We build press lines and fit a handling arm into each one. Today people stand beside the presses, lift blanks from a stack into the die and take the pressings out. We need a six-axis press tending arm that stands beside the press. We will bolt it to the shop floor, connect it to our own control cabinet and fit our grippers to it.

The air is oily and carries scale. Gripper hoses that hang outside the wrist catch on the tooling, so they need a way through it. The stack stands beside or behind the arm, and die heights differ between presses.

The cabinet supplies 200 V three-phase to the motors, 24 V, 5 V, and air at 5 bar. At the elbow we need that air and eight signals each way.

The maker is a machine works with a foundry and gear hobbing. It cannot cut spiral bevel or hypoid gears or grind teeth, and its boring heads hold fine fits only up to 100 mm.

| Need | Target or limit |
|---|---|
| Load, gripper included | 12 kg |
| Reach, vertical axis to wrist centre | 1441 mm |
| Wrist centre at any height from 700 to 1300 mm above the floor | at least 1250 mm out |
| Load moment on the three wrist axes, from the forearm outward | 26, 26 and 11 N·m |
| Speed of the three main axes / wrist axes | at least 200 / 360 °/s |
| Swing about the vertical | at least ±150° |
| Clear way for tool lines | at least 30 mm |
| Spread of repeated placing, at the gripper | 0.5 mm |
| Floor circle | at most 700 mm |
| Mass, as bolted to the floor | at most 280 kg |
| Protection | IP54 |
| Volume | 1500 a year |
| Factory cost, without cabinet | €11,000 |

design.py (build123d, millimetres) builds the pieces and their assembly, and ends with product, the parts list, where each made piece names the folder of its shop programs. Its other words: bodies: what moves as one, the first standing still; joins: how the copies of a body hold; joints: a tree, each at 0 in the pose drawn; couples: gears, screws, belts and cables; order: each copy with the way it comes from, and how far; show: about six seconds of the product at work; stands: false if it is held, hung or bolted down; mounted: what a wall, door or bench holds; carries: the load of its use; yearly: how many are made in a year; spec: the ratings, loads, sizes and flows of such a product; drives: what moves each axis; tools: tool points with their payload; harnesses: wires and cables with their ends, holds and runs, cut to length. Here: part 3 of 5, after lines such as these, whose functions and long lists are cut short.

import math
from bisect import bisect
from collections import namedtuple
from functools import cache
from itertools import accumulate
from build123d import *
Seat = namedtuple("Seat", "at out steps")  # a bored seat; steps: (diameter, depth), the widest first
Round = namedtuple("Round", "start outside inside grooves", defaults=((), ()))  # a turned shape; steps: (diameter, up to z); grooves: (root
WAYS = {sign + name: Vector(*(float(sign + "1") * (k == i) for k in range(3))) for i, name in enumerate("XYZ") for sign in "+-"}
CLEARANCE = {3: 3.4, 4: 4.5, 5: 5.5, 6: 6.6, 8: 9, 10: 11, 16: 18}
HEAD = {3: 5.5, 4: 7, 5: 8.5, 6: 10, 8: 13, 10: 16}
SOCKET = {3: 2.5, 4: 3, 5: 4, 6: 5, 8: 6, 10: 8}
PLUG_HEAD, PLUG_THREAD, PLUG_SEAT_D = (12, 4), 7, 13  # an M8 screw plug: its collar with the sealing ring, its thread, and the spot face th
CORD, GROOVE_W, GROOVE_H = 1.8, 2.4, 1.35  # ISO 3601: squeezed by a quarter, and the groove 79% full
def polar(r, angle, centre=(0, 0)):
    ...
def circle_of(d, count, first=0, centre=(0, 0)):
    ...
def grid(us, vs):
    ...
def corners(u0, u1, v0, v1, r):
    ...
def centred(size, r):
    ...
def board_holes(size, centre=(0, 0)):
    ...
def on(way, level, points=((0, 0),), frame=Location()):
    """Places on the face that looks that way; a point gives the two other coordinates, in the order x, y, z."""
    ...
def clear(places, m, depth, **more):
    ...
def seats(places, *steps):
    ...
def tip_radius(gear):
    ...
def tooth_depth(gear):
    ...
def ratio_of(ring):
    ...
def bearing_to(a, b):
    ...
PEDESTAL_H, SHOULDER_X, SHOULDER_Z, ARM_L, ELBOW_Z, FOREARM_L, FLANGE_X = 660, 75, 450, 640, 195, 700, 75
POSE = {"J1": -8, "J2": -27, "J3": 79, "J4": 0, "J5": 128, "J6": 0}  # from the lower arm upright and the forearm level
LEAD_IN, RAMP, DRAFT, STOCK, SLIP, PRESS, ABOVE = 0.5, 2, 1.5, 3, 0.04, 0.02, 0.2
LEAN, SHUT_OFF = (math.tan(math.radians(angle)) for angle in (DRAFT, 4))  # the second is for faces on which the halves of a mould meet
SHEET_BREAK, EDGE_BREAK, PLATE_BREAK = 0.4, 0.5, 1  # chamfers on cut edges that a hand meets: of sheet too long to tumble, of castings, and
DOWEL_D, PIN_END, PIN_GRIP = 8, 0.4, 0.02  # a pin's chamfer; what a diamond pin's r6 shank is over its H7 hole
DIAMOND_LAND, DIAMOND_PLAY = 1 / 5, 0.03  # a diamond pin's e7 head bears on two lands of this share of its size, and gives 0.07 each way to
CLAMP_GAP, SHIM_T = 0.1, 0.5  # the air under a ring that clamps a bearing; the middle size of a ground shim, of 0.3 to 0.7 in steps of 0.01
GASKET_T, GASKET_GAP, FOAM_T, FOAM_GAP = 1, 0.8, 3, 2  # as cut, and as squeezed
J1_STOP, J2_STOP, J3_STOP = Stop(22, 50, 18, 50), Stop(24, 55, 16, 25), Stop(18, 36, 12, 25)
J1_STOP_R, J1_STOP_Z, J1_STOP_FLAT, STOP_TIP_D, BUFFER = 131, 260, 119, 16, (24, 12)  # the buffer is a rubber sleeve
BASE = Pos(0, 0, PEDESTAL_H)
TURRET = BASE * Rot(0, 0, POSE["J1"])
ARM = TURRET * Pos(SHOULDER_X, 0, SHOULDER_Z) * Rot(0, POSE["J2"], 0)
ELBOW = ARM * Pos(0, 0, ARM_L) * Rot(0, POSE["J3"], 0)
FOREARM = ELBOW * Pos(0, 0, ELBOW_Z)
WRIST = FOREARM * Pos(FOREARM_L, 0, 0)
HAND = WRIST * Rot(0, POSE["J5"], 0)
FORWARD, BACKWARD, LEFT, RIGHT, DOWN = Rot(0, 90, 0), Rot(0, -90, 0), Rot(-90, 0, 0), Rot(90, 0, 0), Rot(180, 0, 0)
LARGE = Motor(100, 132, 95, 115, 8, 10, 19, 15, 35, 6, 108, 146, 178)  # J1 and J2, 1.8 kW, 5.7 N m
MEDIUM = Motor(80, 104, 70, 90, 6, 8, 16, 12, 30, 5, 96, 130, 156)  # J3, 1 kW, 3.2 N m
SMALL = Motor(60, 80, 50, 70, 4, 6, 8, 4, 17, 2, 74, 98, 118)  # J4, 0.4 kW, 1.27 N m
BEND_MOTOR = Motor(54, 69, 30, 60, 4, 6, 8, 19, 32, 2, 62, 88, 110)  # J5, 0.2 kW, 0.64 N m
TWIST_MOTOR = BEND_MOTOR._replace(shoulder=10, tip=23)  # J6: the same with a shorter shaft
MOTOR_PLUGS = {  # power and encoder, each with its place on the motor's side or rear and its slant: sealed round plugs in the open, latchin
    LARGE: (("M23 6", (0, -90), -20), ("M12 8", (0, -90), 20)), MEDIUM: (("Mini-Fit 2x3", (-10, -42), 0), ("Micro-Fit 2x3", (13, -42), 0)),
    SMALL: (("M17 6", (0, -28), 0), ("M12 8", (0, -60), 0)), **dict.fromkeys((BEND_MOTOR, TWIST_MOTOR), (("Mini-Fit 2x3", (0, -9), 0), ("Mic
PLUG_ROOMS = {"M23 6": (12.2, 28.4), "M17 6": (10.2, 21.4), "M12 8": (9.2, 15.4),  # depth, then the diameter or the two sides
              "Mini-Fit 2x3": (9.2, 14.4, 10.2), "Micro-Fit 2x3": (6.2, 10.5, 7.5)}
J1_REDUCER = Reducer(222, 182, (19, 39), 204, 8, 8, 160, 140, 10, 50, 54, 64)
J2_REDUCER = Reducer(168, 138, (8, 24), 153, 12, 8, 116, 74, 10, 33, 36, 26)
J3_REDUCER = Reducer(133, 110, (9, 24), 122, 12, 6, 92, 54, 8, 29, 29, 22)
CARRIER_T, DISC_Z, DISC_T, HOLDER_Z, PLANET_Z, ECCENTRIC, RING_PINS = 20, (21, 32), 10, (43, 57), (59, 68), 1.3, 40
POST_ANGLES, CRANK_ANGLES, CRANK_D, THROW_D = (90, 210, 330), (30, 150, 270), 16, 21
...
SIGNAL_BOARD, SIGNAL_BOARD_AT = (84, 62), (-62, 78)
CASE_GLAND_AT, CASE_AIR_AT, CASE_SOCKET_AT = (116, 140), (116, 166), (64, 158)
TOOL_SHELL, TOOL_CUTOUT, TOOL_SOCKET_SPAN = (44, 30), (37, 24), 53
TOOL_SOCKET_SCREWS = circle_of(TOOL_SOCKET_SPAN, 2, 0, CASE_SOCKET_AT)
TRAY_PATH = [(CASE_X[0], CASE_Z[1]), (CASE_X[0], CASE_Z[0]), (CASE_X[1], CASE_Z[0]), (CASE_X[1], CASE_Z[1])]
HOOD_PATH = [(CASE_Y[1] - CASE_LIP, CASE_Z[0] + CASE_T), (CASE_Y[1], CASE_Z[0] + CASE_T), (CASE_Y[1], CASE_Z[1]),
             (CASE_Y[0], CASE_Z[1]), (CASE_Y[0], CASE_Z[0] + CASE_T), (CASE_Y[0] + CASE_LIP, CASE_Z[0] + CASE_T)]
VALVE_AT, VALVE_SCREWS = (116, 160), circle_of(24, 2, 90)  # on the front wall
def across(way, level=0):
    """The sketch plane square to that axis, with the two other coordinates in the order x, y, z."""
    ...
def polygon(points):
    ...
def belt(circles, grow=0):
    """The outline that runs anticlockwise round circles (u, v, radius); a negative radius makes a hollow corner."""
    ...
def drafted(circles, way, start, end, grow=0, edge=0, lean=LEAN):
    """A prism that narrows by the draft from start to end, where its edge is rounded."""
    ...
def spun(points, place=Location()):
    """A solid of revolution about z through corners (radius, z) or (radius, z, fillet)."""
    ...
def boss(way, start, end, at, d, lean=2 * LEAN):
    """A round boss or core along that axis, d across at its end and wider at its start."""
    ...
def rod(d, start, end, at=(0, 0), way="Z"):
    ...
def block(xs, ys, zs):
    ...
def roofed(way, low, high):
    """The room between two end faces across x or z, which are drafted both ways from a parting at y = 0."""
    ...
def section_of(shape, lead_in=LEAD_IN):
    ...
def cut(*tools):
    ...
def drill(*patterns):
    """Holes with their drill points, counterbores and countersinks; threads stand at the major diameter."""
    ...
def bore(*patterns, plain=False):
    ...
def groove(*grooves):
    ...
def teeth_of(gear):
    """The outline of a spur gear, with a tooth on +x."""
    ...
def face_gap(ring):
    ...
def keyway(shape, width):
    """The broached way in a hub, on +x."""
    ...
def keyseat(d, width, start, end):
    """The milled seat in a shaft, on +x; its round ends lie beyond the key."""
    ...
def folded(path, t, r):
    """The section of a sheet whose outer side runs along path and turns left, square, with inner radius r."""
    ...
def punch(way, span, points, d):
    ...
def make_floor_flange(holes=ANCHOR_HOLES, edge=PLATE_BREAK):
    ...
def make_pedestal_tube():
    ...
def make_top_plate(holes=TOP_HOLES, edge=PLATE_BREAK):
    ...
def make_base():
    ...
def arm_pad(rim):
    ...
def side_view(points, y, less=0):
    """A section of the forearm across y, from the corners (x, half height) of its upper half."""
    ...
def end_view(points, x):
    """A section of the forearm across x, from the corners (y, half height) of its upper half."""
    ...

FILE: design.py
def gasket_arch(wall=0):
    """The end of the forearm's gasket, which stands against the wrist wall, or its opening."""
    points = [(TROUGH_Y, SHELL_END[0][1] - wall), (SHOULDER_Y + wall / 3, SHELL_END[1][1] - wall), (LABEL_Y + wall, SHELL_END[2][1] - wall / 2)]
    return Solid.extrude(end_view(points, WALL_X[0]), (-FRAME_T, 0, 0))


def make_forearm_gasket():  # one closed frame, along the seam and over the wrist end
    span = (TROUGH_Y, TROUGH_Y - FRAME_T)
    with BuildPart() as gasket:
        extrude(side_view([(ROOT_X[1] + 2, SHELL_NOSE), FOREARM_SIDE[1], (WALL_X[0], SHELL_END[0][1])], TROUGH_Y), FRAME_T, WAYS["-Y"])
        extrude(side_view([*TROUGH[:2], (WALL_X[0] + 1, SHELL_END[0][1])], TROUGH_Y, FOREARM_WALL), FRAME_T, WAYS["-Y"], mode=Mode.SUBTRACT)
        add([rod(10, *span, p, "Y") for p in SHELL_SCREWS])
        add(gasket_arch() - gasket_arch(SHELL_WALL))
        punch("Y", span, SHELL_SCREWS, GASKET_SPACER[1])
    return gasket.part


WRIST_OUTLINE = [(WRIST_REAR, 4 - WRIST_Z, 5), (0, 0, WRIST_R + 1.5), (WRIST_REAR, WRIST_Z - 4, 5)]


def wrist_pocket():
    return drafted(corners(-88, -58, -38, 38, 8), "Y", WRIST_PARTING, -68, edge=4, lean=3 * LEAN)


@cache
def wrist_skin():
    with BuildPart() as skin:
        add(drafted(WRIST_OUTLINE, "Y", WRIST_PARTING, LABEL_Y, edge=3))
        extrude(across("Z", -70) * polygon([(-100, LABEL_Y - 1), (-58, WRIST_OUT - 2), (70, WRIST_OUT - 2), (70, LABEL_Y - 1)]), 140, WAYS["+Z"], mode=Mode.SUBTRACT)
        loft([across("Y", y) * belt(corners(WRIST_REAR - 5 + less, x, less - WRIST_Z, WRIST_Z - less, 4)) for y, x, less in ((WRIST_PARTING, -92, 0), (-31, -98, 1))])
        cut(*(drafted(corners(WRIST_REAR + WRIST_LUG + 2, -80, *zs, 4), "Y", -30, LUG_Y - 1, edge=2) for zs in ((28, 60), (-60, -28))))
        cut(spun([(0, 59), (44, 59), (45.5, 4 - WRIST_OUT), (0, 4 - WRIST_OUT)], RIGHT))
        cut(wrist_pocket())
    return skin.part


def make_wrist_housing():
    with BuildPart() as housing:
        add(wrist_skin())
        cut(block((WRIST_REAR - 10, WRIST_REAR), (-120, -20), (-60, 60)), rod(2 * WRIST_R + 6, WRIST_OUT, -120, way="Y"), block((WRIST_FACE_X, 70), (WRIST_IN, -40), (-70, 70)))
        cut(*(Solid.extrude(across("Y", LUG_Y) * belt([(WRIST_REAR + WRIST_LUG + LUG_R, side * z, LUG_R) for z in LUG_Z]), (0, 20, 0)) for side in (-1, 1)))
        bore(GEAR_POCKETS, plain=True)
        bore(J5_SEAT, PINION_SEATS, LAYSHAFT_SEAT)
        drill(J5_BEARING_HOLES + CAP_HOLES + WRIST_INNER_HOLES + WRIST_OUTER_HOLES + WRIST_DOWEL_HOLES + WRIST_RETAINER_HOLES + WRIST_PLUGS + PINION_HOLES + WRIST_MARK)
    return housing.part


@cache
def head_skin():
    with BuildPart() as skin:
        add(spun([(0, HEAD_X[0] - 4), (35, HEAD_X[0] - 4), (HEAD_R, HEAD_X[0] + 10, 14), (HEAD_R, HEAD_X[1] + 4), (0, HEAD_X[1] + 4)], FORWARD))
        add(roofed("X", HEAD_X[0] - STOCK, HEAD_X[1] + STOCK), mode=Mode.INTERSECT)
        add(boss("Y", -20, -J5_BEARING_V[0] - 3, (0, 0), 58, LEAN))
    return skin.part


def head_rooms():
    return (spun([(0, HEAD_X[0] - 4), (27, HEAD_X[0] - 4), (27, HEAD_X[0] + 11), (39, HEAD_X[0] + 13, 5), (39, HEAD_X[1] + 4), (0, HEAD_X[1] + 4)], FORWARD),)


def make_wrist_head():
    face, land = J5_BEARING_V[0], HEAD_SEAL_D / 2
    with BuildPart() as head:
        add(head_skin())
        cut(*head_rooms())
        cut(rod(110, HEAD_X[0] - 5, HEAD_X[0], way="X"), rod(110, HEAD_X[1], HEAD_X[1] + 5, way="X"))
        cut(spun([(0, face + 5), (36, face + 5), (36, HEAD_R + 0.3), (land, HEAD_R + 0.3), (land, face - LEAD_IN), (land - LEAD_IN, face), (0, face)], RIGHT))
        bore(HEAD_SEATS)
        extrude(across("Y", -face) * belt(HEAD_KEYWAY), face - CROSS_BEARINGS[0], WAYS["+Y"], mode=Mode.SUBTRACT)
        drill(HEAD_RING_HOLES + HEAD_NOSE_HOLES + HEAD_PLUGS + HEAD_MARK)
    return head.part


def motor_cover_body(wall=0):
    """The stepped cover of the J3 motor, or the room in it."""
    steps = [drafted(outline, "Y", COVER_FOOT, top - wall, -wall, edge - wall)
             for outline, top, edge in ((COVER_OUTLINE, COVER_TRAY, 3.5), (COVER_STEP_OUTLINE, COVER_STEP, 8), (COVER_TOP_OUTLINE, COVER_TOP, 7))]
    with BuildPart() as body:
        add(steps)
        fillet(new_edges(*steps, combined=body.part), COVER_BLENDS[wall > 0])
    return body.part


def make_motor_cover():
    with BuildPart() as cover:
        add(motor_cover_body())
        cut(motor_cover_body(COVER_WALL))
        add([boss("Y", COVER_TRAY - 1.5, COVER_FOOT, p, 11) for p in MOTOR_COVER_POINTS])
        punch("Y", (0, COVER_TRAY), MOTOR_COVER_POINTS, LIMITER.outside[0][0] - LIMITER_GRIP)
    return cover.part


def make_cover_gasket():
    with BuildPart() as gasket:
        extrude(across("Y", DECK_Y) * belt(COVER_OUTLINE), FOAM_T, WAYS["+Y"])
        extrude(across("Y", DECK_Y) * belt(DECK_WINDOW), FOAM_T, WAYS["+Y"], mode=Mode.SUBTRACT)
        punch("Y", (DECK_Y, DECK_Y + FOAM_T), MOTOR_COVER_POINTS, LIMITER.outside[0][0] - 0.5)
    return gasket.part


def liner_body(wall=0):
    """The cup in which the J4 cable spiral slides, or the room in it; z is the J4 axis."""
    floor, r = BULKHEAD_X[0] - wall, LINER_R - wall
    return spun([(0, REAR_X), (r, REAR_X), (r - LEAN * (floor - REAR_X), floor, 10 - wall), (0, floor)])


def liner_inlet():
    return drafted(LINER_INLET, "X", REAR_X, BULKHEAD_X[0], lean=SHUT_OFF)


def make_cable_liner():
    with BuildPart() as liner:
        add(FORWARD * liner_body())
        cut(FORWARD * liner_body(LINER_T), rod(LINER_BORE, REAR_X, BULKHEAD_X[0], way="X"))
        cut(liner_inlet())
        drill(clear(on("-X", LINER_X, LINER_POINTS), 3, LINER_T, countersink=6.9), clear(on("-X", LINER_X, [J4_CLIP_SCREW]), 4, LINER_T))
    return liner.part


# ---------------------------------------------------------------- gears and shafts
def spur_gear(blank, gear, key, holes=()):
    (d, end), (low, high) = blank.inside[0], toothed_length(blank, gear)
    with BuildPart() as wheel:
        extrude(Pos(0, 0, low) * teeth_of(gear), high - low, WAYS["+Z"])
        if len(blank.outside) > 1:  # the hub
            revolve(section_of(Round(blank.start + (low == blank.start), ((min(blank.outside)[0], end - (high == end)),))), Axis.Z)
        bore(seats(on("+Z", end), (d, end - blank.start)), seats(on("-Z", blank.start), (d, 1)))
        cut(keyway(blank, key))
        drill(holes)
    return wheel.part


def make_j1_centre_wheel():
    return spur_gear(CENTRE_WHEEL, J1_WHEEL, CENTRE_KEY)


def make_j1_pinion():
    return spur_gear(J1_MOTOR_PINION, J1_PINION, LARGE.key)


def make_motor_pinion():
    return spur_gear(SMALL_PINION, MOTOR_PINION, SMALL.key, SET_SCREW_HOLE)


def make_j4_wheel():
    return spur_gear(WHEELS[J4_WHEEL], J4_WHEEL, WHEEL_KEY, J4_WHEEL_HOLES)


def make_j5_wheel():
    return spur_gear(WHEELS[J5_WHEEL], J5_WHEEL, WHEEL_KEY)


def make_lay_wheel():
    return spur_gear(WHEELS[LAY_WHEEL], LAY_WHEEL, WHEEL_KEY)


def make_j6_wheel():
    blank = WHEELS[J6_WHEEL]
    with BuildPart() as wheel:
        extrude(teeth_of(J6_WHEEL), WHEEL_W, WAYS["+Z"])
        cut(rod(20, 0, WHEEL_W))
        revolve(section_of(blank._replace(outside=(blank.outside[0], (24, WHEEL_W))), J6_EDGE), Axis.Z)  # the hub, with the recess for the end washer
        cut(keyway(blank, J6_KEY))
    return wheel.part


def toothed_length(blank, gear):
    k = [d for d, z in blank.outside].index(2 * tip_radius(gear))
    return blank.outside[k - 1][1] if k else blank.start, blank.outside[k][1]


def pinion_shaft(blank, gear, holes=()):
    start, end = toothed_length(blank, gear)
    with BuildPart() as shaft:
        revolve(section_of(blank), Axis.Z)
        cut(rod(2 * tip_radius(gear) + 2, start, end))
        extrude(Pos(0, 0, start) * teeth_of(gear), end - start, WAYS["+Z"])
        cut(keyseat(*KEYS[blank]))
        drill(holes)
    return shaft.part


def make_j4_pinion_shaft():
    return pinion_shaft(J4_SHAFT, FACE_PINION)


def make_j5_pinion_shaft():
    return pinion_shaft(J5_SHAFT, FACE_PINION)


def make_j6_pinion_shaft():
    return pinion_shaft(J6_SHAFT, FACE_PINION, J6_SHAFT_HOLE)


def make_layshaft():
    return pinion_shaft(LAYSHAFT, LAY_PINION)


def make_cross_shaft():
    return pinion_shaft(CROSS_SHAFT, FACE_PINION, CROSS_SHAFT_HOLE)


def ring_gear(ring, key=0):
    blank, top = RING_BLANKS[ring], tooth_depth(ring.pinion)
    with BuildPart() as gear:
        revolve(section_of(blank), Axis.Z)
        add(spun([(ring.inner, -1), (ring.outer, -1), (ring.outer, top), (ring.inner, top)]))
        if key:
            cut(keyway(blank, key))
        else:
            drill(RING_HOLES[ring])
        if blank in KEYS:
            cut(keyseat(*KEYS[blank]))
        gap = face_gap(ring)
        with PolarLocations(0, ring.teeth):
            cut(gap)
    return gear.part


def make_j4_ring_gear():
    return ring_gear(J4_RING)


def make_j5_ring_gear():
    return ring_gear(J5_RING)


def make_j6_ring_gear():
    return ring_gear(J6_RING, RING_KEY)


def make_flange_ring_gear():
    return ring_gear(FLANGE_RING, RING_KEY)


# ---------------------------------------------------------------- turned pieces
def turned(shape, holes=(), lead_in=LEAD_IN, face_groove=None):
    with BuildPart() as piece:
        revolve(section_of(shape, lead_in), Axis.Z)
        drill(holes)
        if shape in KEYS:
            cut(keyseat(*KEYS[shape]))
        if face_groove:
            groove(face_groove)
    return piece.part


def make_cable_tube():
    return turned(CABLE_TUBE)


def make_j1_stop_pin():
    return turned(J1_STOP_PIN)


def make_j2_stop_pin():
    return turned(J2_STOP_PIN)


def make_j3_stop_pin():
    return turned(J3_STOP_PIN)


def make_j1_dog():
    return turned(J1_DOG)


def make_bearing_sleeve():
    return turned(BEARING_SLEEVE)


def make_j5_bearing_sleeve():
    return turned(J5_BEARING_SLEEVE)

def make_cross_spacer():
    return turned(CROSS_SPACER)


def make_wheel_spacer():
    return turned(WHEEL_SPACER)


def make_bearing_collar():
    return turned(BEARING_COLLAR)


def make_j4_clamp_ring():
    return turned(J4_CLAMP_RING, J4_CLAMP_RING_HOLES)


def make_j4_sleeve():
    return turned(J4_SLEEVE)


def make_j4_pipe():
    return turned(J4_PIPE)


def make_pipe_bush():
    return turned(PIPE_BUSH, PIPE_BUSH_HOLES)


def make_wrist_cap():
    return turned(WRIST_CAP, WRIST_CAP_HOLES)


def make_j6_back_ring():
    return turned(BACK_RING, BACK_RING_HOLES, face_groove=BACK_RING_GROOVE)


def make_j6_nose_ring():
    return turned(NOSE_RING, NOSE_RING_HOLES + NOSE_MARK)


def make_tool_flange():
    return turned(TOOL_FLANGE, TOOL_FLANGE_HOLES)


# ---------------------------------------------------------------- plates and sheet
def make_j4_motor_plate():
    with BuildPart() as plate:
        extrude(across("Z", J4_LID) * belt(J4_PLATE_OUTLINE), J4_LID_T, WAYS["+Z"])
        bore(J4_MOTOR_SEAT)
        drill(J4_MOTOR_HOLES + J4_PLATE_HOLES + J4_PLATE_DOWEL_HOLES + J4_PLATE_PLUGS)
    return plate.part


def make_retaining_plate():
    span = (-GEAR_FLOOR - RETAINER_T, -GEAR_FLOOR)
    with BuildPart() as plate:
        extrude(across("X", -GEAR_FLOOR) * belt(RETAINER_OUTLINE), RETAINER_T, WAYS["-X"])
        punch("X", span, [J5_PINION_AT, J6_PINION_AT], RETAINER_BORE)
        punch("X", span, RETAINER_POINTS, CLEARANCE[3])
    return plate.part


def make_j4_gasket():
    span = (J4_RIM, J4_RIM + GASKET_T)
    with BuildPart() as gasket:
        extrude(across("Z", J4_RIM) * belt(J4_OUTLINE), GASKET_T, WAYS["+Z"])
        cut(*(rod(d, *span, at) for at, d in J4_GEAR_ROOM))
        punch("Z", span, J4_LID_POINTS + J4_LID_DOWELS, 4.2)
    return gasket.part


def flat_ring(inside, outside, t, screws=(), m=0):
    with BuildPart() as piece:
        with BuildSketch():
            Circle(outside / 2)
            Circle(inside / 2, mode=Mode.SUBTRACT)
        extrude(amount=t)
        drill(clear(on("+Z", t, screws), m, t))
    return piece.part


# A shim's thickness is picked to set the backlash; J4's is gauged from the drive's bore as the ring goes in, before the forearm.
# J4's second shim, in front of the bearing, is picked by the depth that is left, so that the clamp ring keeps its gap and the O-ring its squeeze.
def make_j4_shim():
    return flat_ring(128, 134.7, SHIM_T)


def make_j5_shim():
    return flat_ring(35.3, 58, SHIM_T, J5_INNER_POINTS, 4)


def make_j6_shim():
    return flat_ring(82.3, 2 * HEAD_R - 1, SHIM_T, NOSE_POINTS, 3)


def make_connector_gasket():
    with BuildPart() as gasket:
        extrude(across("X", BOX_X) * belt(PLATE_OUTLINE), GASKET_T, WAYS["-X"])
        extrude(across("X", BOX_X) * belt(corners(-WINDOW_Y, WINDOW_Y, *WINDOW_Z, 8)), GASKET_T, WAYS["-X"], mode=Mode.SUBTRACT)
        punch("X", (BOX_X - GASKET_T, BOX_X), PLATE_SCREWS, CLEARANCE[5])
    return gasket.part


def make_connector_plate(holes=CONNECTOR_PLATE_HOLES):
    span = (PLATE_X - PLATE_T, PLATE_X)
    with BuildPart() as plate:
        extrude(across("X", PLATE_X) * belt(PLATE_OUTLINE), PLATE_T, WAYS["-X"])
        with BuildSketch(across("X", PLATE_X)), Locations(SOCKET_AT):
            RectangleRounded(*SOCKET_CUTOUT, 3)
        extrude(amount=-PLATE_T, mode=Mode.SUBTRACT)
        punch("X", span, PLATE_SCREWS, CLEARANCE[5])
        punch("X", span, [AIR_AT], 12.4)
        drill(holes)
    return plate.part


def make_cable_bracket():
    with BuildPart() as bracket:
        extrude(across("Y", -SHELF_Y) * folded(SHELF_PATH, SHELF_T, SHELF_T), 2 * SHELF_Y, WAYS["+Y"])
        punch("X", (SHELF_X - SHELF_T, SHELF_X), SHELF_SCREWS, CLEARANCE[5])
        punch("X", (SHELF_X - SHELF_T, SHELF_X), circle_of(CLAMP_SPAN, 2, 0, (0, BASE_CLAMP_Z)), 11)  # for the driver of the clamp's screws
        punch("X", (SHELF_END - SHELF_T, SHELF_END), circle_of(CLAMP_SPAN, 2, 0, (0, BASE_CLAMP_Z)), CLEARANCE[5])
    return bracket.part


def make_cable_guard():
    with BuildPart() as guard:
        extrude(across("X", GUARD_X[0]) * folded(GUARD_PATH, GUARD_T, GUARD_R), GUARD_X[1] - GUARD_X[0], WAYS["+X"])
        extrude(across("Y", GUARD_Y) * belt(corners(SHOULDER_X - 54, 200, 300, SHOULDER_Z + 54, 10)), GUARD_T, WAYS["-Y"], mode=Mode.SUBTRACT)  # clears the J2 motor
        punch("Z", (GUARD_Z, GUARD_Z + GUARD_T), GUARD_SCREWS, CLEARANCE[6])
        punch("Z", (GUARD_Z, GUARD_Z + GUARD_T), circle_of(CLAMP_SPAN, 2, 90, GUARD_CLAMP_AT), CLEARANCE[5])
    return guard.part


def make_arm_cover(edge=SHEET_BREAK):
    span = (ARM_PAD_Y, ARM_PAD_Y + ARM_COVER_T)
    with BuildPart() as cover:
        extrude(across("Y", ARM_PAD_Y) * belt(arm_pad(14)), ARM_COVER_T, WAYS["+Y"])
        if edge:
            outside = cover.faces().sort_by(Axis.Y)[-1]
            chamfer(outside.edges(), edge, angle=30, reference=outside)
        punch("Y", span, ARM_COVER_SCREWS, CLEARANCE[4])
        punch("Y", span, ARM_GLANDS, GLAND_D)
        punch("Y", span, [polar(GLAND_D / 2, -OUTLET_ANGLE, ARM_GLANDS[1])], 4)  # keys the angle gland
    return cover.part


def make_rear_cover(holes=BUSH_COVER_HOLES):
    with BuildPart() as cover:
        with BuildSketch():
            Circle(REAR_R - 1)
            Circle(J4_PIPE.outside[0][0] / 2 + 0.5, mode=Mode.SUBTRACT)
            with Locations(REAR_COVER_POINTS):
                Circle(CLEARANCE[5] / 2, mode=Mode.SUBTRACT)
        extrude(amount=REAR_COVER_T)
        drill(holes)
    return cover.part


def make_rear_gasket():
    return flat_ring(2 * CABLE_ROOM_R - 1, 2 * REAR_R - 2, GASKET_T, REAR_COVER_POINTS, 5)


def make_j3_washer():  # spreads the load of the carrier's screws over the aluminium
    return flat_ring(34, MEDIUM.pilot - 0.6, J3_WASHER_T, J3_CARRIER_POINTS, 8)


def make_box_gasket():
    with BuildPart() as gasket:
        extrude(across("X") * belt(corners(*CASE_Y, POST_Z, CASE_Z[1], 2 * CASE_T)), FOAM_T, WAYS["+X"])
        cut(block((0, FOAM_T), (CASE_Y[0] + 5, CASE_Y[1] - 5), (POST_Z, CASE_Z[1] - 5)), block((0, FOAM_T), CASE_Y, (POST_Z, CASE_Z[0] + CASE_T)))
    return gasket.part


def make_box_bracket():
    with BuildPart() as bracket:
        extrude(across("Z", POST_Z) * belt(corners(-20, 82, -36, CASE_Y[1] - 4, 6)), PLATE_T, WAYS["+Z"])
        punch("Z", (POST_Z, CASE_Z[0]), POSTS, CLEARANCE[8])
        punch("Z", (POST_Z, CASE_Z[0]), BRACKET_SCREWS, CLEARANCE[4])
    return bracket.part


def make_box_tray():
    floor, rear, front = (CASE_Z[0], CASE_Z[0] + CASE_T), (CASE_X[0], CASE_X[0] + CASE_T), (CASE_X[1] - CASE_T, CASE_X[1])
    with BuildPart() as tray:
        extrude(across("Y", CASE_Y[0]) * folded(TRAY_PATH, CASE_T, CASE_T), CASE_Y[1] - CASE_Y[0], WAYS["+Y"])
        fillet(tray.edges().filter_by(Axis.X).group_by(Axis.Z)[-1], 2 * CASE_T)
        punch("Z", floor, BRACKET_SCREWS + HOOD_SCREW, CLEARANCE[4])
        punch("Z", floor, board_holes(SIGNAL_BOARD, SIGNAL_BOARD_AT), CLEARANCE[3])
        punch("X", rear, [CASE_GLAND_AT, CASE_AIR_AT], 12.4)
        with BuildSketch(across("X", CASE_X[0])), Locations(CASE_SOCKET_AT):
            RectangleRounded(*TOOL_CUTOUT, 2)
        extrude(amount=CASE_T, mode=Mode.SUBTRACT)
        punch("X", rear, TOOL_SOCKET_SCREWS, CLEARANCE[3])
        punch("X", front, [VALVE_AT], 12.4)
        punch("X", front, [(VALVE_AT[0] + y, VALVE_AT[1] + z) for y, z in VALVE_SCREWS], CLEARANCE[3])
    return tray.part


def make_box_hood():
    start, end, lip = CASE_X[0] + CASE_T + FOAM_GAP, CASE_X[1] - CASE_T - FOAM_GAP, CASE_Z[0] + CASE_T
    with BuildPart() as hood:
        extrude(across("X", start) * folded(HOOD_PATH, CASE_T, CASE_T), end - start, WAYS["+X"])
        cut(*(block(xs, (CASE_Y[0] + kept, CASE_Y[1] - 5), (lip, lip + CASE_T)) for xs, kept in (((start, start + 18), CASE_LIP), ((end - 38, end), 5))))  # passes the lock nuts and the valve
        punch("Z", (lip, lip + CASE_T), BRACKET_SCREWS + HOOD_SCREW, 5.4)
    return hood.part


def make_tool_plate():
    with BuildPart() as plate:
        with BuildSketch(across("X", FLANGE_X)):
            RectangleRounded(TOOL_PLATE, TOOL_PLATE, BOOM_R + 1)
        extrude(amount=TOOL_PLATE_T)
        bore(TOOL_PLATE_SEAT)
        drill(TOOL_PLATE_HOLES + TOOL_PLATE_DOWEL + BOOM_HOLES)
    return plate.part


def make_tool_boom():
    side = BOOM_SIDE
    with BuildPart() as boom:
        extrude(across("X", FLANGE_X) * folded(BOOM_PATH, BOOM_T, BOOM_R), BOOM_END - FLANGE_X, WAYS["+X"])
        extrude(across("Y", -side) * polygon([(FLANGE_X + 25, BOOM_DEPTH[0]), (BOOM_END, BOOM_DEPTH[1]), (BOOM_END, BOOM_DEPTH[0])]), 2 * side, WAYS["+Y"], mode=Mode.SUBTRACT)
        punch("Y", (-side, side), BOOM_SCREWS, CLEARANCE[5])
        punch("Z", (-side, BOOM_T - side), BOOM_WEB_SCREWS, CLEARANCE[5])
        punch("Z", (-side, BOOM_T - side), grid((BOOM_END - 20,), (-20, 20)), CLEARANCE[6])  # for the gripper
    return boom.part


def board(size):
    with BuildPart() as pcb:
        with BuildSketch():
            Rectangle(*size)
            with Locations(board_holes(size)):
                Circle(1.6, mode=Mode.SUBTRACT)
        extrude(amount=BOARD_T)
    return pcb.part


def make_encoder_board():
    return board(ENCODER_BOARD)


def make_signal_board():
    return board(SIGNAL_BOARD)


# ---------------------------------------------------------------- bought motors: flange face at z = 0, shaft along +z
def motor_sockets(m):
    """The plugs, and the places of their sockets' mouths: on the side, or at the rear of the wrist's motors."""
    way, level, row = ("-Z", -m.encoder, "+X") if m.side < SMALL.side else ("+X", 0.6 * m.side, "+Y")
    return [(plug, Rot(0, 0, slant) * Plane(on(way, level, [at])[0][0], x_dir=WAYS[row], z_dir=WAYS[way]).location) for plug, at, slant in MOTOR_PLUGS[m]]


def socket_rooms(m, wall=0):
    rooms = [(mouth, PLUG_ROOMS[plug][0], [size / 2 + wall for size in PLUG_ROOMS[plug][1:]]) for plug, mouth in motor_sockets(m)]
    return [mouth * (block(*((-h, h) for h in halves), (-depth - wall, 0)) if halves[1:] else rod(2 * halves[0], -depth - wall, 0)) for mouth, depth, halves in rooms]


def motor_stator(m):
    screws = circle_of(m.circle, 4, 45)
    with BuildPart() as stator:
        with BuildSketch():
            Rectangle(m.side, m.side)
            Circle(m.corner / 2, mode=Mode.INTERSECT)
        extrude(amount=-m.stator)
        cut(*(Solid.extrude(across("Z", -m.stator) * belt([(x, y, HEAD[m.screw] / 2 + 1), (2 * x, 2 * y, m.side / 4)]), (0, 0, m.stator - m.flange)) for x, y in screws))
        punch("Z", (-m.flange, 0), screws, m.screw if m.side < SMALL.side else CLEARANCE[m.screw])
        if m.side < SMALL.side:
            cut(*(block((-m.side, m.side), (side * (m.side / 2 - 4.2), side * m.side), (-1.5, 0)) for side in (-1, 1)))
        steps = ((m.pilot - SLIP, 0.7), (m.pilot - 2.4, 2.8), (m.pilot - SLIP, 3.8))
        revolve(section_of(Round(-1, steps), 0.3), Axis.Z)
        cut(rod(0.55 * m.side, 10 - m.stator, -10), rod(m.shaft + 3.1, -m.stator, 4))
        if m.side >= SMALL.side:
            add(socket_rooms(m, 2))
            cut(*socket_rooms(m))
            add([mouth * rod(8, -PLUG_ROOMS[plug][0], 0) for plug, mouth in motor_sockets(m) if len(PLUG_ROOMS[plug]) == 2])  # the round sockets' inserts
    return stator.part


def motor_rotor(m):
    journal = m.shaft + 3
    steps = ((0.5 * m.side, -m.brake - 4), (journal, -m.stator - 12), (0.7 * m.side, -m.stator - 8), (journal, 10.1 - m.stator), (0.55 * m.side - 1, -10.1), (journal, m.shoulder), (m.shaft, m.tip))
    with BuildPart() as rotor:  # code disc, brake disc, magnets and keyed shaft
        revolve(section_of(Round(-m.brake - 6, steps), 0.3), Axis.Z)
        add(block((0, m.shaft / 2 + m.key - KEY_SEAT[m.key][0]), (-m.key / 2, m.key / 2), (m.shoulder + 0.5, m.tip - 0.5)))
        if m is LARGE:
            cut(rod(6, m.tip - 16, m.tip))
    return rotor.part


def motor_brake(m):
    return turned(Round(-m.brake, ((m.circle - HEAD[m.screw] - 2, -m.stator),), ((m.shaft + 4, -m.stator - 12.2), (0.7 * m.side + 2, -m.stator - 7.8), (m.shaft + 4, -m.stator))))


def motor_encoder(m):
    with BuildPart() as cap:
        add(spun([(0, -m.encoder), (0.4 * m.side, -m.encoder, 3), (0.42 * m.side, -m.brake), (0.3 * m.side, -m.brake), (0.3 * m.side, -m.brake - 8), (0, -m.brake - 8)]))
        if m.side < SMALL.side:
            cut(*socket_rooms(m))
    return cap.part


# ---------------------------------------------------------------- bought reducers: carrier face at z = 0; lobes and gear teeth are left off
def carrier_points(r):
    return [(x, -y) for x, y in J1_CARRIER_POINTS] if r is J1_REDUCER else circle_of(r.circle, 9, 90)


def reducer_case(r):
    outside = ((r.outside, r.flange[1]), (r.pilot - SLIP, r.flange[1] + 3.6), (r.pilot - 3, r.flange[1] + 6.4), (r.pilot - SLIP, HOLDER_Z[1] - 1))
    inside = tuple((r.carrier + grow, z) for grow, z in ((0.4, MAIN_BEARING_Z[0]), (6, CARRIER_T), (0.4, HOLDER_Z[0]), (6, HOLDER_Z[0] + MAIN_BEARING_W), (0.4, HOLDER_Z[1] - 1)))
    with BuildPart() as case:
        revolve(section_of(Round(8, ((r.pilot, r.flange[0]), *outside), inside) if r is J1_REDUCER else Round(r.flange[0], outside, inside), 0.3), Axis.Z)
        with BuildSketch(Plane.XY.offset(DISC_Z[0])), PolarLocations(r.carrier / 2 + 0.5, RING_PINS, 4.5):
            Circle(2)
        extrude(amount=DISC_Z[1] + DISC_T - DISC_Z[0])
        if r is J2_REDUCER:  # the open guard of its first stage
            revolve(section_of(Round(HOLDER_Z[1] - 2, ((r.carrier + 9, PLANET_Z[1] + 2.5),), ((r.carrier + 5, PLANET_Z[1] + 1), (r.sun - 8, PLANET_Z[1] + 2.5)))), Axis.Z)
            punch("Z", (PLANET_Z[1], PLANET_Z[1] + 3), J2_COVER_WINDOWS, 32)
        punch("Z", r.flange, circle_of(r.case_circle, r.case_screws, 180 / r.case_screws), CLEARANCE[r.case_screw])
    return case.part


def reducer_bearing(r):
    return turned(Round(0, ((r.carrier + 6, MAIN_BEARING_W),), ((r.carrier - 7.94, MAIN_BEARING_W),)))


def reducer_carrier(r):
    with BuildPart() as carrier:
        revolve(section_of(Round(0, ((r.carrier - SLIP, MAIN_BEARING_Z[0] - 0.03), (r.carrier - 8, CARRIER_T)), ((r.bore, CARRIER_T),))), Axis.Z)
        add([rod(r.cranks / 2, CARRIER_T, HOLDER_Z[0], polar(r.cranks, a)) for a in POST_ANGLES])
        revolve(section_of(Round(HOLDER_Z[0], ((r.carrier - 8, HOLDER_Z[0] + MAIN_BEARING_W + 0.03), (r.carrier, HOLDER_Z[1])), ((r.bore, HOLDER_Z[1]),))), Axis.Z)
        punch("Z", (CARRIER_T - 2, HOLDER_Z[1]), [polar(r.cranks, a) for a in CRANK_ANGLES], CRANK_D)
        punch("Z", (0, CARRIER_THREAD), carrier_points(r), r.screw)
        if r is J1_REDUCER:
            cut(rod(58, 0, 3), rod(56.06, HOLDER_Z[0] + 4, HOLDER_Z[1]), rod(6, 0, CARRIER_T, behind(J1_VENT_AT)))
        else:
            punch("Z", (0, 10.5), CARRIER_DOWELS[r], DOWEL_D)
            cut(rod(r.bore + 6.06, 5.95, 12.05))  # the input gear's own bearing
        if r is J2_REDUCER:
            punch("Z", (0, CARRIER_T), J2_CARRIER_WAYS, 5)
    return carrier.part


def reducer_disc(r):
    with BuildPart() as disc:
        with BuildSketch():
            Circle(r.carrier / 2 - 1.7 - ECCENTRIC)
            Circle(r.sun / 2, mode=Mode.SUBTRACT)
            with Locations([polar(r.cranks, a) for a in CRANK_ANGLES]):
                Circle(THROW_D / 2, mode=Mode.SUBTRACT)
            with Locations([polar(r.cranks, a) for a in POST_ANGLES]):
                Circle(r.cranks / 4 + ECCENTRIC + 1, mode=Mode.SUBTRACT)
        extrude(amount=DISC_T)
    return disc.part


def reducer_crank(r):
    with BuildPart() as crank:
        add(rod(CRANK_D, CARRIER_T - 2, PLANET_Z[0]))
        add([rod(THROW_D, z, z + DISC_T, (x, 0)) for z, x in zip(DISC_Z, (ECCENTRIC, -ECCENTRIC))])
        add(rod(2 * r.cranks - r.sun - 0.2, *PLANET_Z))
    return crank.part


def reducer_input(r, m, face):
    """The input gear, whose hub takes the shaft of the motor that stands at z = face."""
    with BuildPart() as gear:
        revolve(section_of(Round(face + m.shoulder, ((r.bore - 3, 6), (r.bore + 6, 12), (r.sun - 6, PLANET_Z[0]), (r.sun, PLANET_Z[1])))), Axis.Z)
        socket = Round(face + m.shoulder, (), ((m.shaft, face + m.tip + 1),))
        cut(rod(m.shaft, socket.start, face + m.tip + 1), keyway(socket, m.key))
    return gear.part


def centre_sleeve():
    top, bottom = J1_FACE_Z - CENTRE_WHEEL.outside[0][1], J1_FACE_Z - CENTRE_WHEEL.start
    with BuildPart() as sleeve:
        steps = ((56, PLANET_Z[0]), (J1_REDUCER.sun, top), (60, J1_FACE_Z - GEAR_FLOOR_Z), (55, J1_FACE_Z - GEAR_FLOOR_Z + 9))
        revolve(section_of(Round(HOLDER_Z[0] + 4.1, steps, ((50, steps[-1][1]),))), Axis.Z)
        add(block((27, 34), (-4, 4), (top + 0.5, bottom - 0.5)))
    return sleeve.part


# ---------------------------------------------------------------- other bought parts
@cache
def ring(inside, outside, width, lead_in=0.3):
    return turned(Round(0, ((outside, width),), ((inside, width),)), lead_in=lead_in)


def diamond_pin(d, shank, head):
    """Its round shank is pressed in below z = 0; the head is a sliding fit, and relieved on both sides along x."""
    seat, r, land = (d + PIN_GRIP) / 2, (d - DIAMOND_PLAY) / 2, DIAMOND_LAND * d / 2
    reach = math.sqrt(r**2 - land**2)
    with BuildPart() as pin:
        add(spun([(0, -shank), (seat - PIN_END, -shank), (seat, PIN_END - shank), (seat, 0), (r, 0), (r, head - PIN_END), (r - PIN_END, head), (0, head)]))
        with PolarLocations(0, 2):
            cut(Solid.extrude(polygon([(land, -reach), (d, -r), (d, r), (land, reach), (r - land, 0)]), (0, 0, head)))
    return pin.part


def snap_ring(d):
    with BuildPart() as clip:
        add(ring(d, d + 4.6, 1.5, 0))
        cut(block((-d, 0), (-2, 2), (0, 2)))
    return clip.part


def wear_sleeve(d, width):
    return ring(d - TRACK_GRIP, d + 2 * TRACK_WALL, width, 0)


def inner_race(d, outside, width):
    return ring(d, d + 0.32 * (outside - d), width, 0)


def outer_race(d, outside, width):
    return ring(d + 0.32 * (outside - d) + 0.1, outside, width)


def roller_race(d, outside, width, inner, holes=()):
    """One ring of a bearing that also carries moments; the rolling elements go with the inner ring."""
    r, v = (d + outside) / 4 + (-0.03 if inner else 0.03), min(width / 4, (outside - d) / 8)
    back, lead = (d / 2, 0.3) if inner else (outside / 2, -0.3)
    with BuildPart() as race:
        add(spun([(back, 0.3), (back + lead, 0), (r, 0), (r, width / 2 - v), (r + v, width / 2), (r, width / 2 + v), (r, width), (back + lead, width), (back, width - 0.3)]))
        drill(holes)
    return race.part


@cache
def lip_seal(shaft, outside, width):
    r, rim = shaft / 2, outside / 2
    with BuildPart() as seal:
        add(spun([(r + 0.8, 0), (rim, 0), (rim, width), (rim - 1.2, width), (rim - 1.2, 1.5), (r + 2, 1.5), (r + 2, width - 1), (r - 0.25, width - 1), (r - 0.25, width - 2)]))
    return seal.part


@cache
def o_ring(inside, cord):
    with BuildPart() as seal:
        Torus((inside + cord) / 2, cord / 2)
    return seal.part


def laid_o_ring(circles):
    path = belt(circles).outer_wire()
    with BuildPart() as seal:
        with BuildSketch(Plane(path @ 0, z_dir=path % 0)):
            Circle(CORD / 2)
        sweep(path=path)
    return seal.part


@cache
def set_screw(m, length):
    with BuildPart() as fastener:
        revolve(section_of(Round(-length, ((m, 0),)), 0.1 * m), Axis.Z)
        with BuildSketch():
            RegularPolygon(m / 4, 6, major_radius=False)
        extrude(amount=-0.4 * m, mode=Mode.SUBTRACT)
    return fastener.part

@cache
def screw(m, length, head="cap"):
    r, tip = m / 2, min(0.12 * m, 0.6)
    top, key = {"cap": (m, SOCKET[m]), "button": (0.55 * m, 0.62 * m), "countersunk": (0, 0.62 * m)}[head]
    crown = {"cap": [(r, 0), (HEAD[m] / 2, 0), (HEAD[m] / 2, 0.9 * m), (0.45 * HEAD[m], top)], "button": [(r, 0), (0.92 * m, 0), (0.92 * m, 0.15 * m), (0.42 * m, top)],
             "countersunk": [(r, -0.62 * m), (1.12 * m, 0)]}[head]
    with BuildPart() as fastener:
        add(spun([(0, -length), (r - tip, -length), (r, tip - length), *crown, (0, top)]))
        with BuildSketch(Plane.XY.offset(top)):
            RegularPolygon(key / 2, 6, major_radius=False)
        extrude(amount=-0.4 * m, mode=Mode.SUBTRACT)
    return fastener.part


def hexagon(flats, start, end, shank=None, hole=0):
    """A nut, or a bolt or fitting with a hexagon on its turned shank."""
    with BuildPart() as piece:
        with BuildSketch(Plane.XY.offset(start)):
            RegularPolygon(flats / 2, 6, major_radius=False)
        extrude(amount=end - start)
        if shank:
            revolve(section_of(shank), Axis.Z)
        if hole:
            cut(rod(hole, -50, 50))
    return piece.part


def screw_plug():
    with BuildPart() as plug:
        revolve(section_of(Round(-PLUG_THREAD, ((8, 0), PLUG_HEAD)), 0.3), Axis.Z)
        with BuildSketch(Plane.XY.offset(PLUG_HEAD[1])):
            RegularPolygon(2, 6, major_radius=False)
        extrude(amount=-4, mode=Mode.SUBTRACT)
    return plug.part


def key(width, length):
    with BuildPart() as piece:
        Box(width, width, length, align=(Align.MIN, Align.CENTER, Align.MIN))
    return piece.part


def eye_bolt():
    with BuildPart() as bolt:
        revolve(section_of(Round(-EYE_SHANK, ((10, 0), (EYE_COLLAR, 7)))), Axis.Z)
        with Locations(Pos(0, 0, 22.6) * RIGHT):
            Torus(17.5, 5)
    return bolt.part


def harness_clamp(bundle, holes):
    with BuildPart() as clamp:
        Box(CLAMP_SPAN + 10, CLAMP_W, CLAMP_H, align=(Align.CENTER, Align.CENTER, Align.MIN))
        fillet(clamp.edges().filter_by(Axis.Z), 3)
        bore([Seat(Vector(0, side * CLAMP_W / 2, CLAMP_H / 2), Vector(0, side, 0), ((bundle, CLAMP_W / 2),)) for side in (-1, 1)])
        punch("Z", (0, CLAMP_H), circle_of(CLAMP_SPAN, 2), holes)
    return clamp.part


def hose_clamp(foot, hose):
    """A clamp block on its steel foot; hose is the place of the block, with the hose along its z."""
    x = hose.position.X
    with BuildPart() as clamp:
        extrude(belt([(0, -foot / 2, 9), (0, foot / 2, 9)]), 3, WAYS["+Z"])
        add(block((0, x), (-12, 12), (0, 3)))
        add(hose * Solid.extrude(across("Z", -15) * belt(corners(-13, 13, -13, 13, 4)), (0, 0, 30)))
        cut(hose * rod(HOSE_D, -16, 16))
        punch("Z", (0, 3), circle_of(foot, 2, 90), CLEARANCE[6])
    return clamp.part


def grommet(hole, bundle, wall):
    return turned(Round(-wall - 3, ((hole + 3, -wall), (hole, 0), (hole + 8, 5)), ((bundle, 5),)), lead_in=1)


def cable_boot():
    """A conical gaiter as it sits: its spigot in the turret's bore, its neck round the harness in the turret's clamp."""
    neck, top, shoulder = (TURRET_CLAMP_AT[0], TURRET_CLAMP_Y + CLAMP_H / 2), TURRET_CLAMP_AT[1] - CLAMP_W / 2, BOOT_Z[1] + 4
    with BuildPart() as boot:
        for wide, narrow, mode in ((BOOT_D + 0.6, J1_BUNDLE + 2 * BOOT_WALL + 0.4, Mode.ADD), (BOOT_D - 2 * BOOT_WALL, J1_BUNDLE, Mode.SUBTRACT)):
            cone = Solid.make_loft([Pos(0, 0, shoulder) * Wire.make_circle(wide / 2), Pos(*neck, top - 2) * Wire.make_circle(narrow / 2)])
            add(cone.fuse(rod(wide, BOOT_Z[0], shoulder), rod(narrow, top - 2, top + CLAMP_W, neck)), mode=mode)
    return boot.part


def make_angle_gland():
    with BuildPart() as gland:
        add([grommet(GLAND_D, GLAND_D - 4, ARM_COVER_T), rod(3.6, -ARM_COVER_T, 1, (GLAND_D / 2, 0))])
        with BuildSketch(Plane.XY.offset(5)):
            Circle(GLAND_D / 2 + 1)
            Circle(GLAND_D / 2 - 1.5, mode=Mode.SUBTRACT)
        revolve(axis=Axis((OUTLET_R, 0, 5), (0, 1, 0)), revolution_arc=90)
        add(Pos(OUTLET_R, 0, OUTLET_R + 5) * FORWARD * turned(Round(0, ((GLAND_D + 4, 12),), ((ARM_BUNDLE, 12),))))
    return gland.part


def panel_socket(flange, shell, height, screws, holes, lever=0):
    """A rectangular heavy-duty housing with its latches; lever: how far the bail stands open."""
    with BuildPart() as socket:
        with BuildSketch():
            RectangleRounded(*flange, 4)
            with Locations(screws):
                Circle(holes / 2, mode=Mode.SUBTRACT)
        extrude(amount=SOCKET_FLANGE_T)
        with BuildSketch():
            RectangleRounded(*shell, 5)
        extrude(amount=height)
        with BuildSketch(Plane.XY.offset(height - 14)):
            RectangleRounded(shell[0] - 14, shell[1] + 12, 3)
        extrude(amount=7)
        if lever:
            x, y, z = shell[0] / 2 - 10, -shell[1] / 2 - lever, height - 10.5
            add([rod(6, -x, x, (y, z), "X"), *(Solid.extrude(across("X", side * x - 1) * belt([(y, z, 5), (-shell[1] / 2 - 3, z, 6)]), (2, 0, 0)) for side in (-1, 1))])
        with BuildSketch():
            RectangleRounded(shell[0] - 8, shell[1] - 7, 2)
        extrude(amount=height, mode=Mode.SUBTRACT)
    return socket.part


def socket_insert(shell, start, end):
    with BuildPart() as insert:
        with BuildSketch(Plane.XY.offset(start)):
            RectangleRounded(shell[0] - 8, shell[1] - 7, 2)
        extrude(amount=end - start)
    return insert.part


def battery_case():
    with BuildPart() as case:
        extrude(belt(centred((70, 92), 6)), 4, WAYS["+Z"])
        extrude(Pos(0, 0, -20) * belt(centred(BATTERY_BODY, 5)), 26, WAYS["+Z"])
        punch("Z", (0, 4), BATTERY_SCREWS, CLEARANCE[4])
    return case.part


def air_valve():
    """Its mounting face lies at z = 0, with the outlet standing through it; the coil lies beside it."""
    with BuildPart() as valve:
        add([block((-10, 10), (-18, 18), (-24, 0)), block((-34, -10), (-9, 9), (-23, -2)), rod(11, -36, 12)])
        punch("Z", (-36, 12), [(0, 0)], 4)
        punch("Z", (-7, 0), VALVE_SCREWS, 3)
    return valve.part


# ---------------------------------------------------------------- places
def screwed(frame, holes, lift=0):
    """Where the heads bear: in the holes' counterbores, or lift above their mouths."""
    return [frame * Plane(h.at + h.out * (lift - h.counterbore[1]), z_dir=h.out).location for h in holes]


def facing(hole, point):
    """A hole's mouth, with x towards a point of the same face."""
    return Plane(hole.at, x_dir=Vector(point) - hole.at, z_dir=hole.out).location


def standing(frame, places):
    return [frame * Plane(at, z_dir=out).location for at, out in places]


def meshed(at, gear, turn, other_at, other):
    """How far the other gear is turned when its teeth lie in this one's gaps."""
    way = bearing_to(at, other_at)
    return way + 180 + 180 / other.teeth + (way - turn) * gear.teeth / other.teeth


def behind(point):
    return point[0], -point[1]


def keyed(shaft, blank):
    d, width, start, end = KEYS[blank]
    return shaft * Pos(d / 2 - KEY_SEAT[width][0], 0, start)


def grooved(frame, g):
    return frame * g.face * up(-GROOVE_H / 2)


def face_ring(g):
    return o_ring(2 * g.circles[0][2] - CORD, CORD)


def spigot_ring(shape):
    return o_ring(shape.grooves[0][0], CORD)


def up(z):
    return Pos(0, 0, z)


J1_CASE, J1_CARRIER = BASE * Rot(0, 0, J1_MOTOR_ANGLE) * up(J1_FACE_Z) * DOWN, TURRET * up(J1_FACE_Z) * DOWN
J2_CASE, J2_CARRIER = ARM * Pos(0, CARRIER_Y, 0) * RIGHT, TURRET * Pos(SHOULDER_X, CARRIER_Y, SHOULDER_Z) * RIGHT
J3_CASE, J3_CARRIER = ARM * Pos(0, CARRIER_Y, ARM_L) * RIGHT, ELBOW * Pos(0, CARRIER_Y, 0) * RIGHT
CARRIER_PINS = [carrier * Pos(*CARRIER_DOWELS[r][0]) * Rot(0, 0, CARRIER_DOWEL_ANGLE) for carrier, r in ((J2_CARRIER, J2_REDUCER), (J3_CARRIER, J3_REDUCER))]
DISCS = [Pos(x, 0, z) for z, x in zip(DISC_Z, (ECCENTRIC, -ECCENTRIC))]
J1_MOTOR = BASE * Pos(*J1_MOTOR_AT, DECK_Z) * Rot(0, 0, J1_MOTOR_ANGLE + 180)
J1_ROTOR = BASE * Pos(*J1_MOTOR_AT, DECK_Z) * Rot(0, 0, meshed((0, 0), J1_WHEEL, 0, J1_MOTOR_AT, J1_PINION))
J2_MOTOR = TURRET * Pos(SHOULDER_X, J2_MOTOR_Y, SHOULDER_Z) * RIGHT * Rot(0, 0, 180)
J3_MOTOR = ELBOW * Pos(0, J3_MOTOR_Y, 0) * RIGHT
ROLL = FOREARM * FORWARD
J4_PINION = J4_DRIVE  # the slant is a whole number of the ring's teeth, and the wheel's holes stand over the housing's screws
J4_MOTOR = J4_DRIVE * Pos(*J4_MOTOR_AT, J4_LID + J4_LID_T) * Rot(0, 0, J4_MOTOR_ANGLE - 90) * DOWN
J4_ROTOR = J4_DRIVE * Pos(*J4_MOTOR_AT, J4_LID + J4_LID_T) * Rot(0, 0, meshed((0, 0), J4_WHEEL, 0, J4_MOTOR_AT, MOTOR_PINION)) * DOWN
GEARS = WRIST * Plane((0, 0, 0), x_dir=(0, 1, 0), z_dir=(-1, 0, 0)).location
J5_TURN, J6_TURN = (-(POSE["J5"] + 180) * ratio_of(r) for r in (J5_RING, J6_RING))
LAY_TURN = meshed(behind(J5_PINION_AT), J5_WHEEL, J5_TURN, behind(LAYSHAFT_AT), LAY_PINION)
J5_PINION, J6_PINION, LAY = (GEARS * Pos(*behind(at)) * Rot(0, 0, turn) for at, turn in ((J5_PINION_AT, J5_TURN), (J6_PINION_AT, J6_TURN), (LAYSHAFT_AT, LAY_TURN)))
J5_MOTOR, J6_MOTOR = (GEARS * Pos(*behind(at), FOREARM_L - WALL_X[0]) * DOWN for at in (J5_MOTOR_AT, J6_MOTOR_AT))
J5_ROTOR = J5_MOTOR * Rot(0, 0, -meshed(behind(LAYSHAFT_AT), LAY_WHEEL, LAY_TURN, behind(J5_MOTOR_AT), MOTOR_PINION))
J6_ROTOR = J6_MOTOR * Rot(0, 0, -meshed(behind(J6_PINION_AT), J6_WHEEL, J6_TURN, behind(J6_MOTOR_AT), MOTOR_PINION))
BEND, CROSS = WRIST * RIGHT, HAND * RIGHT
TWIST = HAND * Plane((0, 0, 0), x_dir=(0, -1, 0), z_dir=(1, 0, 0)).location
NEEDLE_PLACES, PINION_BEARING_PLACES = ([J4_PINION * up(J4_BEARINGS[k]), J5_PINION * up(PINION_BEARINGS[k]), J6_PINION * up(PINION_BEARINGS[k])] for k in (0, 1))
PINION_BEARING_PLACES.append(J5_PINION * up(J5_BEARINGS[1]))
MOTOR_PINIONS = [p * up(m.shoulder) for p, m in ((J4_ROTOR, SMALL), (J5_ROTOR, BEND_MOTOR), (J6_ROTOR, TWIST_MOTOR))]
BASE_SOCKET = BASE * Plane((PLATE_X - PLATE_T, *SOCKET_AT), x_dir=(0, -1, 0), z_dir=(-1, 0, 0)).location
TOOL_SOCKET = ELBOW * Plane((CASE_X[0], *CASE_SOCKET_AT), x_dir=(0, -1, 0), z_dir=(-1, 0, 0)).location
AIR_FITTINGS = standing(BASE, on("-X", PLATE_X - PLATE_T, [AIR_AT])) + standing(ELBOW, on("-X", CASE_X[0], [CASE_AIR_AT]))
BOX_GLAND = standing(ELBOW, on("-X", CASE_X[0], [CASE_GLAND_AT]))[0]
BATTERY, EARTH = BASE * BATTERY_WALL, BASE * across("X", PLATE_X).location * Pos(*EARTH_AT)
EARTH_NUT_H, LUG_T = 4.7, 0.8
VALVE = ELBOW * across("X", CASE_X[1] - CASE_T).location * Pos(*VALVE_AT)
PLUGS = [p for link in ((BASE, BASE_PLUGS), (ARM, ARM_PLUGS), (ELBOW, ELBOW_PLUGS), (WRIST, WRIST_PLUGS), (HAND, HEAD_PLUGS), (FOREARM, DRIVER_HOLES), (TURRET, TURRET_PLUG))
         for p in screwed(*link)] + screwed(J4_DRIVE, J4_PLATE_PLUGS) + screwed(TURRET, J2_GREASE_INLET)
STOP_PINS = screwed(BASE, J1_STOP_SEAT) + screwed(ARM, ARM_STOP_HOLES)
BOND, WRIST_MOTOR_SCREWS = screwed(BASE, BOND_HOLE)[0], screwed(FOREARM, WRIST_MOTOR_HOLES)
DECK_OUTLETS, FOREARM_BUSH = screwed(ELBOW, DECK_GROMMET_HOLES), FOREARM * CABLE_WAY * up(15)
ENCODER_PCB = BASE * across("X", PLATE_X - PLATE_T + SPACER_H).location * Pos(*ENCODER_BOARD_AT)
SIGNAL_PCB = ELBOW * Pos(*SIGNAL_BOARD_AT, CASE_Z[0] + CASE_T + SPACER_H)
BOARD_POSTS = [pcb * Pos(*p) for pcb, size in ((ENCODER_PCB, ENCODER_BOARD), (SIGNAL_PCB, SIGNAL_BOARD)) for p in board_holes(size)]
BASE_CLAMP = BASE * across("X", SHELF_END).location * Pos(0, BASE_CLAMP_Z)
TURRET_CLAMP = TURRET * Pos(TURRET_CLAMP_AT[0], TURRET_CLAMP_Y, TURRET_CLAMP_AT[1]) * LEFT * Rot(0, 0, 180)
GUARD_CLAMP = TURRET * Pos(*GUARD_CLAMP_AT, GUARD_Z) * DOWN * Rot(0, 0, -90)
ARM_INLET, ARM_OUTLET = (ARM * Pos(x, ARM_PAD_Y + ARM_COVER_T, z) * LEFT * Rot(0, 0, OUTLET_ANGLE) for x, z in ARM_GLANDS)
J4_CLIP = FOREARM * Rot(J4_CLIP_ANGLE, 0, 0) * Plane((LINER_X, J4_CLIP_R, 0), x_dir=(0, 1, 0), z_dir=(-1, 0, 0)).location
PIPE_CLAMP = FOREARM * Rot(J4_CLIP_ANGLE - J4_SPIRAL, 0, 0) * across("X", 124).location
FOREARM_CLIP = FOREARM * Plane((FOREARM_CLIP_X, FLOOR_Y, 0), x_dir=(0, 0, 1), z_dir=(0, -1, 0)).location
HOSE_EYE, SADDLE_EYE = Pos(-HOSE_REACH, 0, 1.5) * LEFT, Pos(SADDLE_REACH, 0, SADDLE_H - 3) * FORWARD
HOSE_CLAMPS = [TURRET * Pos(*TURRET_HOSE_AT, TURRET_HOSE_Z) * Rot(0, 0, 90)] + [ARM * Pos(HOSE_PAD_X, HOSE_PAD_Y, z) * RIGHT for z in HOSE_PADS]
HOSE_CLIP = TURRET * Pos(*HOSE_CLIP_AT, DOG_TAB_Z[1]) * Rot(0, 0, 180)
HOSE_SADDLE = ELBOW * Pos(ELBOW_HOSE_AT[0], ELBOW_SIDE_Y, ELBOW_HOSE_AT[1]) * RIGHT * Rot(0, 0, ELBOW_HOSE_ANGLE)


def cable_clip(bundle):
    with BuildPart() as clip:
        add(block((-19, 0), (-5, 5), (0, 1.5)))
        add(rod(bundle + 3, -5, 5, (0, bundle / 2 + 1.6), "Y"))
        cut(rod(bundle, -5, 5, (0, bundle / 2 + 1.6), "Y"), rod(CLEARANCE[4], 0, 2, (-CLIP_REACH, 0)))
    return clip.part


def pipe_clamp():
    pipe = J4_PIPE.outside[0][0]
    with BuildPart() as clamp:
        add([rod(pipe + 3, -4, 4), rod(WRIST_BUNDLE + 3, -5, 5, (LOOP_R, 0), "Y"), block((pipe / 2, LOOP_R), (-5, 5), (-4, 4))])
        cut(rod(pipe, -8, 8), rod(WRIST_BUNDLE, -5, 5, (LOOP_R, 0), "Y"))
    return clamp.part


if __name__ == "__main__":
    large = [f(LARGE) for f in (motor_stator, motor_rotor, motor_brake, motor_encoder)]
    little = [f(BEND_MOTOR) for f in (motor_stator, motor_brake, motor_encoder)]
    REDUCERS = {1: (J1_REDUCER, J1_CASE, J1_CARRIER), 2: (J2_REDUCER, J2_CASE, J2_CARRIER), 3: (J3_REDUCER, J3_CASE, J3_CARRIER)}
    main_bearings = {k: [case * up(z) for z in MAIN_BEARING_Z] * reducer_bearing(r) for k, (r, case, carrier) in REDUCERS.items()}
    discs = {k: [carrier * p for p in DISCS] * reducer_disc(r) for k, (r, case, carrier) in REDUCERS.items()}
    cranks = {k: [carrier * Pos(*polar(r.cranks, a)) for a in CRANK_ANGLES] * reducer_crank(r) for k, (r, case, carrier) in REDUCERS.items()}
    dowels = screwed(J4_DRIVE, J4_DOWEL_HOLES[:1], -5) + screwed(WRIST, WRIST_DOWEL_HOLES[:1], -5) + screwed(TWIST, TOOL_FLANGE_HOLES[-1:], -5)
    diamonds = [frame * facing(b, a.at) for frame, (a, b) in ((J4_DRIVE, J4_DOWEL_HOLES), (WRIST, WRIST_DOWEL_HOLES))]
    retainers = screwed(J4_DRIVE, J4_RETAINER_HOLES)
    buffers = [p * up(s.out - BUFFER[1] - LEAD_IN) * ring(min(s.neck, STOP_TIP_D) - 0.4, *BUFFER, 1) for p, s in zip(STOP_PINS, (J1_STOP, J2_STOP, J3_STOP))]
    lock_nuts = [p * up(-t - 6) for p, t in zip([*AIR_FITTINGS, BOX_GLAND], (PLATE_T, CASE_T, CASE_T))]
    assembly = Compound(children=[
        Location() * make_floor_flange(),  # Floor flange-1
        up(FLOOR_T) * make_pedestal_tube(),  # Pedestal tube-1
        up(PEDESTAL_H - TOP_T) * make_top_plate(),  # Top plate-1
        BASE * Pos(*FOOT_DOWELS[0], -18) * turned(Round(0, ((DOWEL_D, 30),))),  # Foot dowel-1
        BASE * Pos(*FOOT_DOWELS[1]) * diamond_pin(DOWEL_D, 18, 12),  # Foot diamond pin-1
        BASE * make_base(),  # Base-1
        *screwed(BASE, FOOT_HOLES) * ring(17, 30, 3, 0),  # Foot washer
        *screwed(BASE, FOOT_HOLES, 20) * turned(Round(-60, ((16, 0),))),  # Foot stud
        *screwed(BASE, FOOT_HOLES, 3) * hexagon(24, 0, 14.8, hole=16),  # Foot nut
        BASE * up(GEAR_FLOOR_Z - 18) * lip_seal(48, 62, 8),  # J1 seal-1
        BASE * up(GEAR_FLOOR_Z - 9) * roller_race(55, 72, 9, False),  # J1 centre bearing outer-1
        BASE * up(GEAR_FLOOR_Z - 9) * roller_race(55, 72, 9, True),  # J1 centre bearing inner-1
        BASE * make_j1_centre_wheel(),  # J1 centre wheel-1
        BASE * up(J1_FACE_Z) * DOWN * centre_sleeve(),  # J1 reducer input-1
        J1_CASE * reducer_case(J1_REDUCER),  # J1 reducer case-1
        J1_CARRIER * reducer_carrier(J1_REDUCER),  # J1 reducer carrier-1
        *main_bearings[1],  # J1 reducer bearing
        *discs[1],  # J1 reducer disc
        *cranks[1],  # J1 reducer crankshaft
        J1_CASE * up(J1_REDUCER.flange[1] + 5) * o_ring(J1_REDUCER.pilot - 3, 2),  # J1 O-ring-1
        *screwed(BASE, J1_CASE_HOLES, 20) * screw(8, 35),  # J1 case screw
        *[J1_MOTOR, J2_MOTOR] * large[0],  # Main motor stator
        *[J1_ROTOR, J2_MOTOR] * large[1],  # Main motor rotor
        *[J1_MOTOR, J2_MOTOR] * large[2],  # Main motor brake
        *[J1_MOTOR, J2_MOTOR] * large[3],  # Main motor encoder
        *[p * up(1.75) for p in (J1_MOTOR, J2_MOTOR)] * o_ring(LARGE.pilot - 2.4, 1.5),  # Main spigot O-ring
        J1_ROTOR * make_j1_pinion(),  # J1 pinion-1
        J1_ROTOR * up(LARGE.tip + 0.5) * ring(6.4, 24, 2, 0),  # J1 pinion washer-1
        J1_ROTOR * up(LARGE.tip + 2.5) * screw(6, 16, "button"),  # J1 pinion screw-1
        *(screwed(BASE, J1_MOTOR_HOLES, LARGE.flange) + screwed(TURRET, J2_MOTOR_HOLES, LARGE.flange)) * screw(8, 20),  # Main flange screw
